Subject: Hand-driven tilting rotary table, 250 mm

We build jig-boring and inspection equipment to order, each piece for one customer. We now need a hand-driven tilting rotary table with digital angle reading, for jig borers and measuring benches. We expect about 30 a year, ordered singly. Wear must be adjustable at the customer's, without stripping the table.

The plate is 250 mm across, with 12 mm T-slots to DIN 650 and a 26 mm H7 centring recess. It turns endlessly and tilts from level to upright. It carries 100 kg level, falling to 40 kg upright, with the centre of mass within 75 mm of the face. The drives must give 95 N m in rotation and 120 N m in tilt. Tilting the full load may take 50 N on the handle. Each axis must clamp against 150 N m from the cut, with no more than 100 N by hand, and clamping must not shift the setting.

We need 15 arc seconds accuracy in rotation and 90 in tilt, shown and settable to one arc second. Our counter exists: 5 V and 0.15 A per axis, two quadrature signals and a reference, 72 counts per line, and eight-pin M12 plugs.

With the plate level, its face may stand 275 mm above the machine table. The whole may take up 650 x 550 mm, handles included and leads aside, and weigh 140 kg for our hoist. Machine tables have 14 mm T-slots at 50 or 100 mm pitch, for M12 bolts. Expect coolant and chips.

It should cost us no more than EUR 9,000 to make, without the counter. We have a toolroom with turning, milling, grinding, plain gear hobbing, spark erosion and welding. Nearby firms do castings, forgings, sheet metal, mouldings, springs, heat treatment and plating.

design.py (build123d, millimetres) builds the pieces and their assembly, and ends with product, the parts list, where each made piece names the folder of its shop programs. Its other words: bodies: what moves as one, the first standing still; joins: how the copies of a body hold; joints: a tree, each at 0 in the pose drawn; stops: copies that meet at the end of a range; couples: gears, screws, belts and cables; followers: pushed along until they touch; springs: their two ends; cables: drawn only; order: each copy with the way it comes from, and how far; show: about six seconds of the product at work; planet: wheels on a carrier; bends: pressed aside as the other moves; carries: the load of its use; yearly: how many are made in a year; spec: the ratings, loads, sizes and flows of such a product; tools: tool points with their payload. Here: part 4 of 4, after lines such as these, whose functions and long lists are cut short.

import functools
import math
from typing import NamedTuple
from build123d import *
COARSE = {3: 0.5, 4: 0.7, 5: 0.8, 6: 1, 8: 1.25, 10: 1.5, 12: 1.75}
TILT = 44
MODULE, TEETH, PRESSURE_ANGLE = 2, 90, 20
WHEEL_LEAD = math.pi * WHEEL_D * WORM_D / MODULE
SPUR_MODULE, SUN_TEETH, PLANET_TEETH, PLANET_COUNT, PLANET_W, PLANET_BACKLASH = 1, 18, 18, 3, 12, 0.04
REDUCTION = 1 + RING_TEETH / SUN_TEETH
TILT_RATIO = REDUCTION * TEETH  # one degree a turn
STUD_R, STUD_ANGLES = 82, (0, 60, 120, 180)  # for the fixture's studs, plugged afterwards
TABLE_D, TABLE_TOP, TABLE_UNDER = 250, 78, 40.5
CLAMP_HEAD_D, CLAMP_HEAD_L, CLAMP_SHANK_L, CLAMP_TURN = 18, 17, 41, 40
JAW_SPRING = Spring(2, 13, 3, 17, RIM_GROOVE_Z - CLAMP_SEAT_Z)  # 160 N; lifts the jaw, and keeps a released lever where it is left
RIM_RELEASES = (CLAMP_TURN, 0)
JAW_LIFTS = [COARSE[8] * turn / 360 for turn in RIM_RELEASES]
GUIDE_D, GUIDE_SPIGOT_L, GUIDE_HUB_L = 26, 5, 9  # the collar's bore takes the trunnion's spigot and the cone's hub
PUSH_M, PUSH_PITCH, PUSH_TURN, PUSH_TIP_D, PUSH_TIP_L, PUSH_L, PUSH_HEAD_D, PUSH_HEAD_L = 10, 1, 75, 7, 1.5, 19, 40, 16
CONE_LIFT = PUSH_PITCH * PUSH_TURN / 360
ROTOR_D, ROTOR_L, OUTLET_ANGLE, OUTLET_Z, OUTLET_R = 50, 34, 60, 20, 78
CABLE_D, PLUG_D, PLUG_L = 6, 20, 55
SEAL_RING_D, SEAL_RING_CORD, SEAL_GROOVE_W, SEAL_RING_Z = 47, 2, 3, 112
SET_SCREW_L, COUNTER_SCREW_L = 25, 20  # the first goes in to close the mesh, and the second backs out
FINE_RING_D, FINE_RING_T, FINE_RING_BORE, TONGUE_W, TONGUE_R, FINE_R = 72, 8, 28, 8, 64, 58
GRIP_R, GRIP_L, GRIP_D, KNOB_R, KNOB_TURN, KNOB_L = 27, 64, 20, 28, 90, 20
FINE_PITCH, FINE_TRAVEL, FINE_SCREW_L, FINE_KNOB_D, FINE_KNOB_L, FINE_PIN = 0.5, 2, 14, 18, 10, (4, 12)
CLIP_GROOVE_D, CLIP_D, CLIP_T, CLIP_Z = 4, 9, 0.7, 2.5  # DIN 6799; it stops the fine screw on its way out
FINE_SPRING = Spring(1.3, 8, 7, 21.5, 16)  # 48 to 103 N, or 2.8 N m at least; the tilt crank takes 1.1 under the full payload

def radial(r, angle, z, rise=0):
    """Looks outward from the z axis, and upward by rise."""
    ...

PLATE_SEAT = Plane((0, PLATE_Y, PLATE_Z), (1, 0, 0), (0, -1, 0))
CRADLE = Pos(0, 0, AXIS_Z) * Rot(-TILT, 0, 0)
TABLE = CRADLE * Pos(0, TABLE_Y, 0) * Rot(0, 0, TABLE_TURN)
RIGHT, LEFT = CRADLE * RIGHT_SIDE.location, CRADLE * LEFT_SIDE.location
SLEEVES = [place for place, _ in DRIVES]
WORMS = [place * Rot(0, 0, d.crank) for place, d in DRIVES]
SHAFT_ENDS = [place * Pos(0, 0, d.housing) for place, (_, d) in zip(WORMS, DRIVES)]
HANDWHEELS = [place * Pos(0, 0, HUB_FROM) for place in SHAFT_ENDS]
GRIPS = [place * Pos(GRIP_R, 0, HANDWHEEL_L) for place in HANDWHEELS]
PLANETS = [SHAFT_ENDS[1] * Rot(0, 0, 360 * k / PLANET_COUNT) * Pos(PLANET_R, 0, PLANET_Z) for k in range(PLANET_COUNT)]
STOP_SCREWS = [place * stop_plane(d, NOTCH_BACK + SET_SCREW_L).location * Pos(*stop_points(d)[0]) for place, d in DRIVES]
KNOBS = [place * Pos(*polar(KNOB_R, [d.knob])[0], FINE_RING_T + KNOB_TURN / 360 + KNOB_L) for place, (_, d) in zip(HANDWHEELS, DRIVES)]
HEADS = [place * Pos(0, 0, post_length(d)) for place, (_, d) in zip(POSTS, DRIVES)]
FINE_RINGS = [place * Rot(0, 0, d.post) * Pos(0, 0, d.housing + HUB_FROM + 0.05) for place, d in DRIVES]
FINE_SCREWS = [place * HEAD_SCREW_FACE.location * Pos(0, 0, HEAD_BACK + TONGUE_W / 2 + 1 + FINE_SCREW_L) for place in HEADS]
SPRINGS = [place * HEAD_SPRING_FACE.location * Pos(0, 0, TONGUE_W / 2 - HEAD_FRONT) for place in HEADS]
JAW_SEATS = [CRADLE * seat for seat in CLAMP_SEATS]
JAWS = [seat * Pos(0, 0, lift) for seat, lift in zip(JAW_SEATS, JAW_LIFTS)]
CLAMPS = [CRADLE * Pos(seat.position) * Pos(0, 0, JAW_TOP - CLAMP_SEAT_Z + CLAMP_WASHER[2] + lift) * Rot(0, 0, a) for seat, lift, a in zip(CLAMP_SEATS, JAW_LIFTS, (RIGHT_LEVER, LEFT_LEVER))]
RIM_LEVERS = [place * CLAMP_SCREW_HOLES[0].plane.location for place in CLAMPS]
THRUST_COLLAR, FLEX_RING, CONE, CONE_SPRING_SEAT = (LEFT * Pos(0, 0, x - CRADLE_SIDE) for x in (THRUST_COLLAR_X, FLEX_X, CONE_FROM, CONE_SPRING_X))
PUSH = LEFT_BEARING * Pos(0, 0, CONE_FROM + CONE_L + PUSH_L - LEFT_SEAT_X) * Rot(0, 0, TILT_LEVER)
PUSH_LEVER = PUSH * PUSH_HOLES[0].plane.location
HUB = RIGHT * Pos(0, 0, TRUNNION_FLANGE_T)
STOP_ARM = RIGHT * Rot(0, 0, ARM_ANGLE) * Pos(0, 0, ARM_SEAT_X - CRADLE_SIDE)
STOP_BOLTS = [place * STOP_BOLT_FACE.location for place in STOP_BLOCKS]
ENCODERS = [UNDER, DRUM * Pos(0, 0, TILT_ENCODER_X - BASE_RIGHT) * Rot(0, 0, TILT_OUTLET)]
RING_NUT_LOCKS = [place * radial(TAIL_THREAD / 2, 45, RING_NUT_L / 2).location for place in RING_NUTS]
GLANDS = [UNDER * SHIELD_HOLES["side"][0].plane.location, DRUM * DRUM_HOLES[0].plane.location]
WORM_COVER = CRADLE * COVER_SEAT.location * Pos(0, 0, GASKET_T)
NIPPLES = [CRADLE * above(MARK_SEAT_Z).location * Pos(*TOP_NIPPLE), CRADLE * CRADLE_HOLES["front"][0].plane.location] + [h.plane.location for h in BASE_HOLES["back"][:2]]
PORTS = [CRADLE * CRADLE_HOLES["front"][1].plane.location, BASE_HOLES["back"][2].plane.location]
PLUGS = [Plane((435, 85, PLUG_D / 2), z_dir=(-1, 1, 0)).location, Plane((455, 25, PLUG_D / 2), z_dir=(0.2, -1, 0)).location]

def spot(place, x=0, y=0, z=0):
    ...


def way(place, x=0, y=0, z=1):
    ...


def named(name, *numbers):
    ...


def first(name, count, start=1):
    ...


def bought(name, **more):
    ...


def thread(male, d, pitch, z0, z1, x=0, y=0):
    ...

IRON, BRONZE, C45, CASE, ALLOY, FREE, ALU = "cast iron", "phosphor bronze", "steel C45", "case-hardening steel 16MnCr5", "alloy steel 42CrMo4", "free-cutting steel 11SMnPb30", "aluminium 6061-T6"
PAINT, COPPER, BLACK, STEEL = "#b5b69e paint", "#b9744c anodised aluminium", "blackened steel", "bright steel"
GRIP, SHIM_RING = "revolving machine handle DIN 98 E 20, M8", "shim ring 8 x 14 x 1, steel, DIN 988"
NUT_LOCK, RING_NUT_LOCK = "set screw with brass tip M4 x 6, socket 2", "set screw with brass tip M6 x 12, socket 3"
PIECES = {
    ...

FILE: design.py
    "Ring nut lock tip": bought(RING_NUT_LOCK, material="brass", finish="brass", grams=0.16),
    "Fine screw clip": bought(f"DIN6799 {CLIP_GROOVE_D}"),
    "Sleeve O-ring": bought(f"ORING {SEAL_RING_D}x{SEAL_RING_CORD}"),
    "Sleeve stop screw": bought(f"ISO4026 M6x{SET_SCREW_L}"),
    "Sleeve counter screw": bought(f"ISO4026 M6x{COUNTER_SCREW_L}"),
    "Collar screw": bought("ISO4017 M6x18"),  # a spanner reaches them from the side, with the housings on
    "Flange set screw": bought("ISO4026 M6x12"),
    "Housing screw": bought("ISO4762 M5x18"),
    "Carrier key": bought("parallel key DIN6885 A 5 x 5 x 10, steel C45", material=C45, finish=STEEL, grams=1.8),
    "Planet pin": bought("ISO2338 8x24"),
    "Pilot bush": bought("flanged composite bush 8 x 10 x 9.5, flange 15", material="mild steel strip with sintered bronze and PTFE lining", finish="tin-plated steel", grams=2.75),
    "Bearing circlip": bought("bore circlip DIN 472 32 x 1.2, groove 33.7 x 1.3", material="spring steel", finish="blackened spring steel", grams=2.3),
    "End plate screw": bought("ISO10642 M4x12"),
    "Bearing inner ring": bought("BEARING 6002"),
    "Bearing outer ring": bought("BEARING 6002"),
    "Lip seal": bought("rotary shaft seal 20 x 35 x 7, type A, nbr", material="rubber", finish="black rubber", grams=10),
    "Post head screw": bought("ISO10642 M6x16"),
    "Anvil pin": bought("ISO2338 4x12"),
    "Spring screw": bought("ISO4026 M10x10"),
    "Handwheel key": bought("parallel key DIN6885 A 5 x 5 x 16, steel C45", material=C45, finish=STEEL, grams=2.9),
    "Handwheel washer": bought("shaft-end washer 20 x 3 for M5", material="zinc steel", finish="zinc steel", grams=6.8),
    "Handwheel screw": bought("ISO4762 M5x14"),
    "Grip pin": bought(GRIP, material="steel", finish=BLACK, grams=19, threads=[thread(True, 8, 1.25, -1, -13)]),
    "Grip": bought(GRIP, material="steel", finish=BLACK, grams=72),
    "Clamp knob": bought("knurled thumb screw M6 x 20, with collar, head 24 x 15", material="steel", finish=BLACK, grams=30, threads=[thread(True, 6, 1, 0, -KNOB_L)]),
}

AXES, SIDES = ("table", "tilt"), ("right", "left")
FINE_TURN = 360 * FINE_TRAVEL / FINE_PITCH
UP, RIGHTWARD = way(CRADLE), [1, 0, 0]
DOWN, LEFTWARD = way(CRADLE, z=-1), [-1, 0, 0]


def own(name, n, count=1):
    """The copies of a piece that belong to the first or the second drive."""
    return first(name, count, count * (n - 1) + 1)


def drive_piece(name, n):
    return f"{AXES[n - 1].title()} {name}-1"


def drive_frame(n):
    """What stands still in a worm drive."""
    singles = ("Far bush", "Near bush", "Sleeve O-ring", "Sleeve stop screw", "Sleeve counter screw", "Collar", "Drive housing", "End plate", "Bearing outer ring", "Lip seal", "Post head", "Post head screw", "Fine spring", "Spring screw")
    return ([drive_piece(name, n) for name in ("sleeve", "post", "flange")] + [f"{name}-{n}" for name in singles] + named("Thrust housing washer", n, n + 2)
            + own("Collar screw", n, 2) + own("Flange set screw", n, 2) + own("Housing screw", n, 4) + own("End plate screw", n, 4))


def drive_bodies(n):
    """The table's crank sits on its worm; the tilt's turns it through the planets."""
    axis = AXES[n - 1]
    on_worm = [drive_piece("worm", n)] + [f"{name}-{n}" for name in ("End-play nut", "Nut lock screw", "Nut lock tip")] + named("Thrust shaft washer", n, n + 2)
    on_crank = [f"{name}-{n}" for name in ("Bearing inner ring", "Backing disc", "Handwheel key", "Handwheel", "Handwheel washer", "Handwheel screw", "Grip pin")]
    shafts = {"table crank": on_worm + on_crank} if n == 1 else {
        "tilt crank": ["Crank shaft-1", "Pilot bush-1", *on_crank], "tilt worm": [*on_worm, "Carrier key-1", "Planet carrier-1", *first("Planet pin", PLANET_COUNT)],
        **{f"planet {k}": [f"Planet-{k}"] for k in range(1, PLANET_COUNT + 1)}}
    return {**shafts, f"{axis} grip": [f"Grip-{n}"], f"{axis} fine ring": [f"Fine ring-{n}", f"Anvil pin-{n}"], f"{axis} fine screw": [f"Fine screw-{n}", f"Fine screw clip-{n}"], f"{axis} knob": [f"Clamp knob-{n}"]}


def joint(name, kind, on, moves, place, **more):
    return {"name": name, "type": kind, "on": on, "moves": moves, "at": spot(place), "axis": way(place), **more}


def drive_joints(n, on):
    axis = AXES[n - 1]
    swing = round(math.degrees(math.atan(FINE_TRAVEL / FINE_R)), 1) + 0.1
    return [joint(f"{axis} crank", "hinge", on, f"{axis} crank", HANDWHEELS[n - 1], **({"range": [(TILT - 90) * TILT_RATIO, TILT * TILT_RATIO]} if n == 2 else {})),
            joint(f"{axis} grip", "hinge", f"{axis} crank", f"{axis} grip", GRIPS[n - 1]),
            joint(f"{axis} fine ring", "hinge", on, f"{axis} fine ring", FINE_RINGS[n - 1], range=[-swing, swing]),  # it runs on the handwheel's hub
            joint(f"{axis} fine screw", "screw", on, f"{axis} fine screw", FINE_SCREWS[n - 1], pitch=FINE_PITCH, range=[-FINE_TURN, FINE_TURN]),
            joint(f"{axis} knob", "screw", f"{axis} crank", f"{axis} knob", KNOBS[n - 1], pitch=COARSE[6], range=[-KNOB_TURN, 0])]


def rim_clamp_joints(n):
    side, turn = SIDES[n - 1], RIM_RELEASES[n - 1]
    swing = [-turn, CLAMP_TURN - turn]
    return [joint(f"{side} clamp", "screw", "cradle", f"{side} clamp", CLAMPS[n - 1], pitch=COARSE[8], range=swing, holds_by=[f"Clamp screw-{n}", f"Clamp washer-{n}"]),
            joint(f"{side} jaw", "slide", "cradle", f"{side} jaw", JAWS[n - 1], range=[round(COARSE[8] * end / 360, 4) for end in swing])]


def drive_joins(n):
    return [[f"Far bush-{n}", drive_piece("sleeve", n), "glue"], [f"Near bush-{n}", drive_piece("sleeve", n), "glue"], [drive_piece("post", n), f"Collar-{n}", "press"],
            [f"Anvil pin-{n}", f"Fine ring-{n}", "press"], [f"Lip seal-{n}", f"End plate-{n}", "press"], [f"Fine screw clip-{n}", f"Fine screw-{n}", "snap"]]


def put(what, direction=None, travel=None, **more):
    step = {"put": what if isinstance(what, list) else [what]}
    return {**step, "from": direction, "travel": travel, **more} if direction else {**step, **more}


def group(name, *steps):
    return {"group": name, "steps": list(steps)}


def thrust_bearing(n):
    return [f"Thrust housing washer-{n}", f"Thrust shaft washer-{n}"]


def cartridge_steps(n):
    """The worm is built into its sleeve, and the sleeve goes into the casting."""
    place, axis = SLEEVES[n - 1], AXES[n - 1]
    out, back = way(place), way(place, z=-1)
    outer_bush = [put("Near bush-3", out, 30)] if n == 2 else []
    return [group(f"{axis} cartridge", put(drive_piece("sleeve", n)), put(f"Sleeve O-ring-{n}", back, 170), put(f"Near bush-{n}", back, 140), *outer_bush,
                  put(thrust_bearing(n), back, 110), put(drive_piece("worm", n), back, 350), put(f"Far bush-{n}", back, 30),
                  put(thrust_bearing(n + 2), out, 110), put(f"End-play nut-{n}", out, 100), put([f"Nut lock screw-{n}", f"Nut lock tip-{n}"], way(WORMS[n - 1], 1, 0, 0), 10)),
            put(f"@{axis} cartridge", out, 200), put([f"Sleeve stop screw-{n}", f"Sleeve counter screw-{n}"], way(STOP_SCREWS[n - 1]), 45),
            group(f"{axis} collar", put(f"Collar-{n}"), put(drive_piece("post", n), out, 10)), put(f"@{axis} collar", out, 170), put(own("Collar screw", n, 2), out, 20)]


def planetary_steps():
    out, back = way(SLEEVES[1]), way(SLEEVES[1], z=-1)
    return [put("Ring gear-1", out, 35), group("carrier", put("Planet carrier-1"), put(first("Planet pin", PLANET_COUNT), out, 15)), put("@carrier", out, 45), put(first("Planet", PLANET_COUNT), out, 35),
            group("sun", put("Crank shaft-1"), put("Pilot bush-1", back, 12)), put("@sun", out, 35)]


def handwheel_steps(n):
    """Housing, fine feed and handwheel go onto the worm's outer end."""
    place, axis, head = SLEEVES[n - 1], AXES[n - 1], HEADS[n - 1]
    out, back = way(place), way(place, z=-1)
    first_set, second_set = own("Flange set screw", n, 2)
    key, gears, clip = ([put("Carrier key-1", way(WORMS[1], 1, 0, 0), 5)], planetary_steps(), [put("Bearing circlip-1", back, 8)]) if n == 2 else ([], [], [])
    return [put(drive_piece("flange", n), out, 130), put(first_set, way(place, -1, 0, 0), 20), put(second_set, way(place, 0, -1, 0), 20),
            *key, put(f"Drive housing-{n}", out, 100), put(own("Housing screw", n, 4), out, 80), *gears,
            group(f"{axis} end plate", put(f"End plate-{n}"), put([f"Bearing outer ring-{n}", f"Bearing inner ring-{n}"], back, 16), *clip, put(f"Lip seal-{n}", out, 10)),
            put(f"@{axis} end plate", out, 50), put(own("End plate screw", n, 4), out, 15), put(f"Backing disc-{n}", out, 40),
            put(f"Post head-{n}", out, 10), put(f"Post head screw-{n}", out, 35),
            group(f"{axis} ring", put(f"Fine ring-{n}"), put(f"Anvil pin-{n}", way(head, 0, 1, 0), 12)), put(f"@{axis} ring", out, 25),
            put(f"Fine screw-{n}", way(head, 0, -1, 0), 20), put(f"Fine screw clip-{n}", out, 15), put(f"Fine spring-{n}", way(head, 0, 1, 0), 25), put(f"Spring screw-{n}", way(head, 0, 1, 0), 10),
            put(f"Handwheel key-{n}", way(WORMS[n - 1], 1, 0, 0), 5), put(f"Handwheel-{n}", out, 25), put(f"Handwheel washer-{n}", out, 10), put(f"Handwheel screw-{n}", out, 20),
            put([f"Grip pin-{n}", f"Grip-{n}"], out, 15), put(f"Clamp knob-{n}", out, 20)]


def rim_clamp_steps(n):
    return [put(f"Jaw spring-{n}", UP, 45), put(f"Rim jaw-{n}", way(JAWS[n - 1], 1, 0, 0), 40), put(f"Clamp washer-{n}", UP, 5), put(f"Clamp screw-{n}", UP, 45), put(f"Rim lever-{n}", way(RIM_LEVERS[n - 1]), 15), put(f"Ball knob-{n}", way(RIM_LEVERS[n - 1]), 12)]


def encoder_steps(n):
    out = way(ENCODERS[n - 1])
    return [put([f"Encoder housing-{n}", f"Encoder rotor-{n}"], out, 60), put(own("Encoder screw", n, 4), out, 45), put(f"Ring nut-{n}", out, 25),
            put([f"Ring nut lock screw-{n}", f"Ring nut lock tip-{n}"], way(RING_NUT_LOCKS[n - 1]), 15)]


# The shims are measured in a trial fit and ground before they go in for good
ORDER = [
    put("Base-1"), put("Name plate-1", way(PLATE_SEAT.location), 5), put(first("Name plate screw", 2), way(PLATE_SEAT.location), 10),
    put(first("Stud hole plug", len(STUD_ANGLES)), RIGHTWARD, 65), put(named("Grease nipple", 3, 4), way(NIPPLES[2]), 12), put("Sealing ring-2", way(PORTS[1]), 8), put("Screw plug-2", way(PORTS[1]), 15),
    *cartridge_steps(2),
    group("cradle", put("Cradle-1"), put("Flanged bush-1", DOWN, 50), put("Spindle seal-1", UP, 45), *cartridge_steps(1),
          group("table", put("Faceplate-1"), put("Spindle-1", DOWN, 60), put(first("Spindle screw", 6), UP, 40), put("Worm wheel-1", DOWN, 100), put("Wheel dowel-1", DOWN, 35), put(first("Table wheel screw", 6), DOWN, 35)),
          put("@table", UP, 150, lead=WHEEL_LEAD, at=spot(TABLE)), put("Spindle shim-1", DOWN, 75), put("Retaining plate-1", DOWN, 75), put(first("Retaining screw", 6), DOWN, 30),
          *encoder_steps(1), put("Encoder cover-1", DOWN, 60), put(first("Encoder cover screw", 6), DOWN, 50), put("Cable gland-1", way(GLANDS[0]), 12),
          *rim_clamp_steps(1), *rim_clamp_steps(2), put("Zero mark-1", way(CRADLE, 0, -1, 0), 30), put(first("Zero mark screw", 2), UP, 20), put("Grease nipple-1", UP, 10),
          put("Grease nipple-2", way(NIPPLES[1]), 12), put("Sealing ring-1", way(PORTS[0]), 8), put("Screw plug-1", way(PORTS[0]), 15), put("Gasket-1", way(WORM_COVER), 5),
          group("window", put("Worm cover-1"), put("Sight ring-1", way(WORM_COVER), 8), put("Sight glass-1", way(WORM_COVER, z=-1), 10)),
          put("@window", way(WORM_COVER), 10), put(first("Worm cover screw", 4), way(WORM_COVER), 12)),
    put("@cradle", [0, 0, 1], 300),
    group("left trunnion", put("Left trunnion-1"), put("Trunnion wiper-1", LEFTWARD, 80)),
    put("@left trunnion", LEFTWARD, 60), put("Left trunnion dowel-1", LEFTWARD, 60), put(first("Left trunnion screw", 6), LEFTWARD, 60),
    group("right trunnion", put("Right trunnion-1"), put("Trunnion wiper-2", RIGHTWARD, 180)), put("@right trunnion", RIGHTWARD, 75),
    group("tilt wheel", put("Wheel hub-1"), put("Worm wheel-2", LEFTWARD, 25), put("Wheel dowel-2", LEFTWARD, 35), put(first("Tilt wheel screw", 6), LEFTWARD, 35)),
    put("@tilt wheel", RIGHTWARD, 170, lead=WHEEL_LEAD, at=spot(HUB)), put("Right trunnion dowel-1", RIGHTWARD, 80), put(first("Right trunnion screw", 6), RIGHTWARD, 80),
    group("left bearing", put("Left bearing housing-1"), put("Flanged bush-2", RIGHTWARD, 32)), put("@left bearing", LEFTWARD, 72),
    put("Cone shim-1", LEFTWARD, 35), put("Thrust collar-1", LEFTWARD, 35), put(first("Thrust collar screw", 6), LEFTWARD, 50), put("Cone spring-1", LEFTWARD, 50),
    group("cone", put("Clamp cone-1"), put(first("Flex ring washer", 3, 4), RIGHTWARD, 12), put("Flex ring-1", RIGHTWARD, 12), put(first("Cone screw", 3, 4), RIGHTWARD, 15)),
    put(first("Flex ring washer", 3), LEFTWARD, 20), put("@cone", LEFTWARD, 30), put(first("Cone screw", 3), LEFTWARD, 30),  # a dab of grease keeps the washers in place
    put("Clamp cap-1", LEFTWARD, 10), put(first("Left housing screw", 6), LEFTWARD, 65),
    put("Push screw-1", LEFTWARD, 20), put("Tilt lever-1", way(PUSH_LEVER), 15), put("Ball knob-3", way(PUSH_LEVER), 12),
    group("right bearing", put("Bearing cover-1"), put("Flanged bush-3", LEFTWARD, 32)), put("@right bearing", RIGHTWARD, 140), put(first("Bearing cover screw", 8), RIGHTWARD, 30),
    put("Arm key-1", way(STOP_ARM, 1, 0, 0), 6), put("Stop arm-1", RIGHTWARD, 105), put("Arm set screw-1", way(STOP_ARM, -1, 0, 0), 12),
    *[step for n in (1, 2) for step in (put(f"Stop block dowel-{n}", RIGHTWARD, 15), put(f"Stop block-{n}", RIGHTWARD, 10), put(own("Stop block screw", n, 2), RIGHTWARD, 40),
                                        put(f"Stop locknut-{n}", way(STOP_BOLTS[n - 1]), 3), put(f"Stop bolt-{n}", way(STOP_BOLTS[n - 1]), 42))],
    put(first("Standoff", 4), RIGHTWARD, 10), *encoder_steps(2), put(first("Lid pillar", 4), RIGHTWARD, 10),
    put("Drum-1", RIGHTWARD, 130), put("Cable gland-2", way(GLANDS[1]), 12), put("Drum lid-1", RIGHTWARD, 10), put(first("Lid screw", 4), RIGHTWARD, 15),
    *handwheel_steps(1), *handwheel_steps(2), put(first("Encoder plug", 2), [0, 0, 1], 30),  # the plugs are wired on after the leads have passed their glands
]


def lead(n, body, points):
    """An encoder's lead: from its outlet through the gland, over these points, into its plug."""
    outlet = ENCODERS[n - 1] * radial(OUTLET_R, OUTLET_ANGLE, OUTLET_Z).location
    start = [[body, spot(outlet), way(outlet)], [body, spot(GLANDS[n - 1], z=26), way(outlet)]]
    end = ["base", spot(PLUGS[n - 1], z=PLUG_L - 12), way(PLUGS[n - 1], z=-1)]
    return {"d": CABLE_D, "finish": "#d5d8c0 plastic", "through": start + [["base", list(p), list(heading)] for p, heading in points] + [end]}


product = {
    "name": "Tilting rotary table 250",
    "yearly": 30,
    "pieces": PIECES,
    "bodies": {
        "base": ["Base-1"],
        "cradle": ["Cradle-1", "Gasket-1", "Worm cover-1", *first("Worm cover screw", 4), "Sight ring-1", "Sight glass-1", "Zero mark-1", *first("Zero mark screw", 2), *first("Grease nipple", 2),
                   "Sealing ring-1", "Screw plug-1", "Flanged bush-1", "Spindle seal-1", *first("Jaw spring", 2), "Encoder housing-1", *first("Encoder screw", 4), "Encoder cover-1", *first("Encoder cover screw", 6), "Cable gland-1",
                   "Left trunnion-1", "Right trunnion-1", *first("Trunnion wiper", 2), *first("Left trunnion screw", 6), "Left trunnion dowel-1",
                   "Cone shim-1", "Thrust collar-1", *first("Thrust collar screw", 6), "Cone spring-1", "Flex ring-1", *first("Flex ring washer", 3), *first("Cone screw", 3),
                   "Wheel hub-1", *first("Right trunnion screw", 6), "Right trunnion dowel-1", "Worm wheel-2", *first("Tilt wheel screw", 6), "Wheel dowel-2",
                   "Arm key-1", "Stop arm-1", "Arm set screw-1", "Encoder rotor-2", "Ring nut-2", "Ring nut lock screw-2", "Ring nut lock tip-2", *drive_frame(1)],
        "table": ["Faceplate-1", "Spindle-1", *first("Spindle screw", 6), "Worm wheel-1", *first("Table wheel screw", 6), "Wheel dowel-1", "Spindle shim-1", "Retaining plate-1", *first("Retaining screw", 6),
                  "Encoder rotor-1", "Ring nut-1", "Ring nut lock screw-1", "Ring nut lock tip-1"],
        **drive_bodies(1), **drive_bodies(2),
        "right clamp": ["Clamp screw-1", "Rim lever-1", "Ball knob-1"],
        "left clamp": ["Clamp screw-2", "Rim lever-2", "Ball knob-2"],
        "right jaw": ["Rim jaw-1", "Clamp washer-1"],
        "left jaw": ["Rim jaw-2", "Clamp washer-2"],
        "cone": ["Clamp cone-1", *first("Flex ring washer", 3, 4), *first("Cone screw", 3, 4)],
        "tilt clamp": ["Push screw-1", "Tilt lever-1", "Ball knob-3"],
    },
    # Glue is retaining compound. Grips, ball knobs, spring screws and stud hole plugs go in with thread locker, which no join names
    "joins": [["Flanged bush-1", "Cradle-1", "press"], ["Flanged bush-2", "Left bearing housing-1", "press"], ["Flanged bush-3", "Bearing cover-1", "press"],
              ["Spindle-1", "Faceplate-1", "press"], ["Spindle seal-1", "Cradle-1", "press"],
              ["Ring gear-1", "Drive housing-2", "press"], ["Pilot bush-1", "Crank shaft-1", "press"], ["Bearing circlip-1", "End plate-2", "snap"], *[[pin, "Planet carrier-1", "press"] for pin in first("Planet pin", PLANET_COUNT)],
              ["Sight ring-1", "Worm cover-1", "glue"], ["Sight glass-1", "Sight ring-1", "glue"],
              ["Wheel dowel-1", "Faceplate-1", "press"], ["Wheel dowel-2", "Wheel hub-1", "press"], ["Left trunnion dowel-1", "Cradle-1", "press"], ["Right trunnion dowel-1", "Cradle-1", "press"],
              *[[pin, "Bearing cover-1", "press"] for pin in first("Stop block dowel", 2)], ["Near bush-3", "Tilt sleeve-1", "glue"],
              ["Rim lever-1", "Clamp screw-1", "press"], ["Rim lever-2", "Clamp screw-2", "press"], ["Tilt lever-1", "Push screw-1", "press"], *drive_joins(1), *drive_joins(2)],
    "joints": [
        joint("tilt", "hinge", "base", "cradle", LEFT, range=[-TILT, 90 - TILT], holds_by=["Worm wheel-2", "Tilt worm-1"]),  # the worms hold the setting, and the clamps take the cut
        joint("rotation", "hinge", "cradle", "table", TABLE, holds_by=["Worm wheel-1", "Table worm-1"]),
        *drive_joints(1, "cradle"), *drive_joints(2, "base"),
        joint("tilt worm", "hinge", "base", "tilt worm", SHAFT_ENDS[1]),
        *[joint(f"planet {k}", "hinge", "tilt worm", f"planet {k}", place) for k, place in enumerate(PLANETS, 1)],
        *rim_clamp_joints(1), *rim_clamp_joints(2),
        joint("tilt clamp", "screw", "base", "tilt clamp", PUSH, pitch=PUSH_PITCH, range=[-PUSH_TURN, 0], holds_by=["Push screw-1", "Clamp cone-1"]),
        joint("cone", "slide", "cradle", "cone", CONE, range=[-CONE_LIFT, 0]),
    ],
    # The ranges of clamps and knobs end where they begin to grip; a rim lever goes on some 15 degrees as it tightens, and the tilt lever 60
    # A rim lever that is swung on past its release meets the faceplate's rim, so its screw stays in
    "stops": [{"joint": "tilt", "at": -TILT, "between": ["Stop arm-1", "Stop bolt-2"]}, {"joint": "tilt", "at": 90 - TILT, "between": ["Stop arm-1", "Stop bolt-1"]},
              *[{"joint": f"{side} jaw", "at": -round(JAW_LIFTS[n - 1], 4), "between": [f"Rim jaw-{n}", "Faceplate-1"]} for n, side in enumerate(SIDES, 1)],
              {"joint": "cone", "at": -CONE_LIFT, "between": ["Clamp cone-1", "Left bearing housing-1"]},
              *[{"joint": f"{axis} knob", "at": -KNOB_TURN, "between": [f"Clamp knob-{n}", f"Fine ring-{n}"]} for n, axis in enumerate(AXES, 1)],
              *[{"joint": f"{axis} fine screw", "at": side * FINE_TURN, "between": [f"{name}-{n}", f"Post head-{n}"]} for n, axis in enumerate(AXES, 1) for side, name in ((-1, "Fine screw"), (1, "Fine screw clip"))]],
    "couples": [{"follows": "rotation", "drive": "table crank", "ratio": -1 / TEETH, "between": ["Worm wheel-1", "Table worm-1"]},
                {"follows": "tilt", "drive": "tilt worm", "ratio": -1 / TEETH, "between": ["Worm wheel-2", "Tilt worm-1"]},
                {"follows": "tilt worm", "drive": "tilt crank", "ratio": 1 / REDUCTION, "between": ["Planet-1", "Crank shaft-1"], "planet": True},
                *[{"follows": f"planet {k}", "drive": "tilt crank", "ratio": (1 / REDUCTION - 1) * SUN_TEETH / PLANET_TEETH, "between": [f"Planet-{k}", "Crank shaft-1"], "planet": True} for k in range(1, PLANET_COUNT + 1)]],
    "followers": [*[{"joint": f"{axis} fine ring", "between": [f"Anvil pin-{n}", f"Fine screw-{n}"], "toward": -1} for n, axis in enumerate(AXES, 1)],
                  *[{"joint": f"{side} jaw", "between": [f"Clamp washer-{n}", f"Clamp screw-{n}"], "toward": 1} for n, side in enumerate(SIDES, 1)],
                  {"joint": "cone", "between": ["Clamp cone-1", "Push screw-1"], "toward": 1}],
    "bends": [["Flex ring-1", washer] for washer in first("Flex ring washer", 3, 4)],
    "springs": [*[{"copy": f"Fine spring-{n}", "from": [on, spot(SPRINGS[n - 1], z=FINE_SPRING.fitted)], "to": [f"{axis} fine ring", spot(SPRINGS[n - 1])]} for n, axis, on in ((1, "table", "cradle"), (2, "tilt", "base"))],
                *[{"copy": f"Jaw spring-{n}", "from": ["cradle", spot(JAW_SEATS[n - 1])], "to": [f"{side} jaw", spot(JAWS[n - 1], z=JAW_SPRING.fitted)]} for n, side in enumerate(SIDES, 1)],
                {"copy": "Cone spring-1", "from": ["cradle", spot(CONE_SPRING_SEAT)], "to": ["cone", spot(CONE, z=-GUIDE_HUB_L)]}],
    # One rail: 5 V, 0.15 A for each encoder, from the readout, which is a cabinet of its own. Each lead carries it and the signals A, B and R
    # from its encoder to a keyed plug for one of the readout's two counter inputs. There is no motor, brake coil, fan or stop button.
    "cables": [lead(1, "cradle", [((-140, -167, 233), (-1, 0, -0.5)), ((-255, -133, 110), (-0.7, 0.4, -0.8)), ((-297, -70, 68), (-0.1, 1, 0)), ((-305, 70, 70), (0.2, 1, -0.2)),
                                  ((-150, 200, 3), (1, 0.2, 0)), ((150, 215, 3), (1, 0, 0)), ((293, 192, 3), (1, -0.4, 0))]),
               lead(2, "base", [((298, -122, 12), (0.7, -0.7, -0.3)), ((364, -147, 3), (1, 0, 0)), ((450, -118, 3), (0.7, 0.7, 0))])],
    "tools": [{"on": "Faceplate-1", "at": spot(TABLE, z=TABLE_TOP), "payload_kg": 100}],  # level; upright it is 40 kg
    "order": ORDER,
    "show": [{"move": {"left clamp": CLAMP_TURN}, "seconds": 0.3}, {"move": {"tilt crank": TILT * TILT_RATIO}, "seconds": 1.5}, {"move": {"table crank": 90 * TEETH}, "seconds": 1.5, "steady": True},
             {"move": {"tilt crank": (TILT - 90) * TILT_RATIO}, "seconds": 2}, {"move": {"table crank": 180 * TEETH}, "seconds": 1.5, "steady": True},
             {"move": {"tilt clamp": -PUSH_TURN, "right clamp": -CLAMP_TURN, "left clamp": 0}, "seconds": 0.5}],
    "carries": [{"on": ["Faceplate-1"], "newtons": 1000}],
    "spec": {"grams": 115000, "volts": 5,
             "work": [{"drive": "tilt crank", "by": "hand", "out": "tilt", "travel": 90, "newtons": 120000}],  # the grip takes about 15 N empty and 40 N under the full payload
             "loads": [{"joint": "rotation", "newton_metres": 95}, {"joint": "tilt", "newton_metres": 120}]},
}
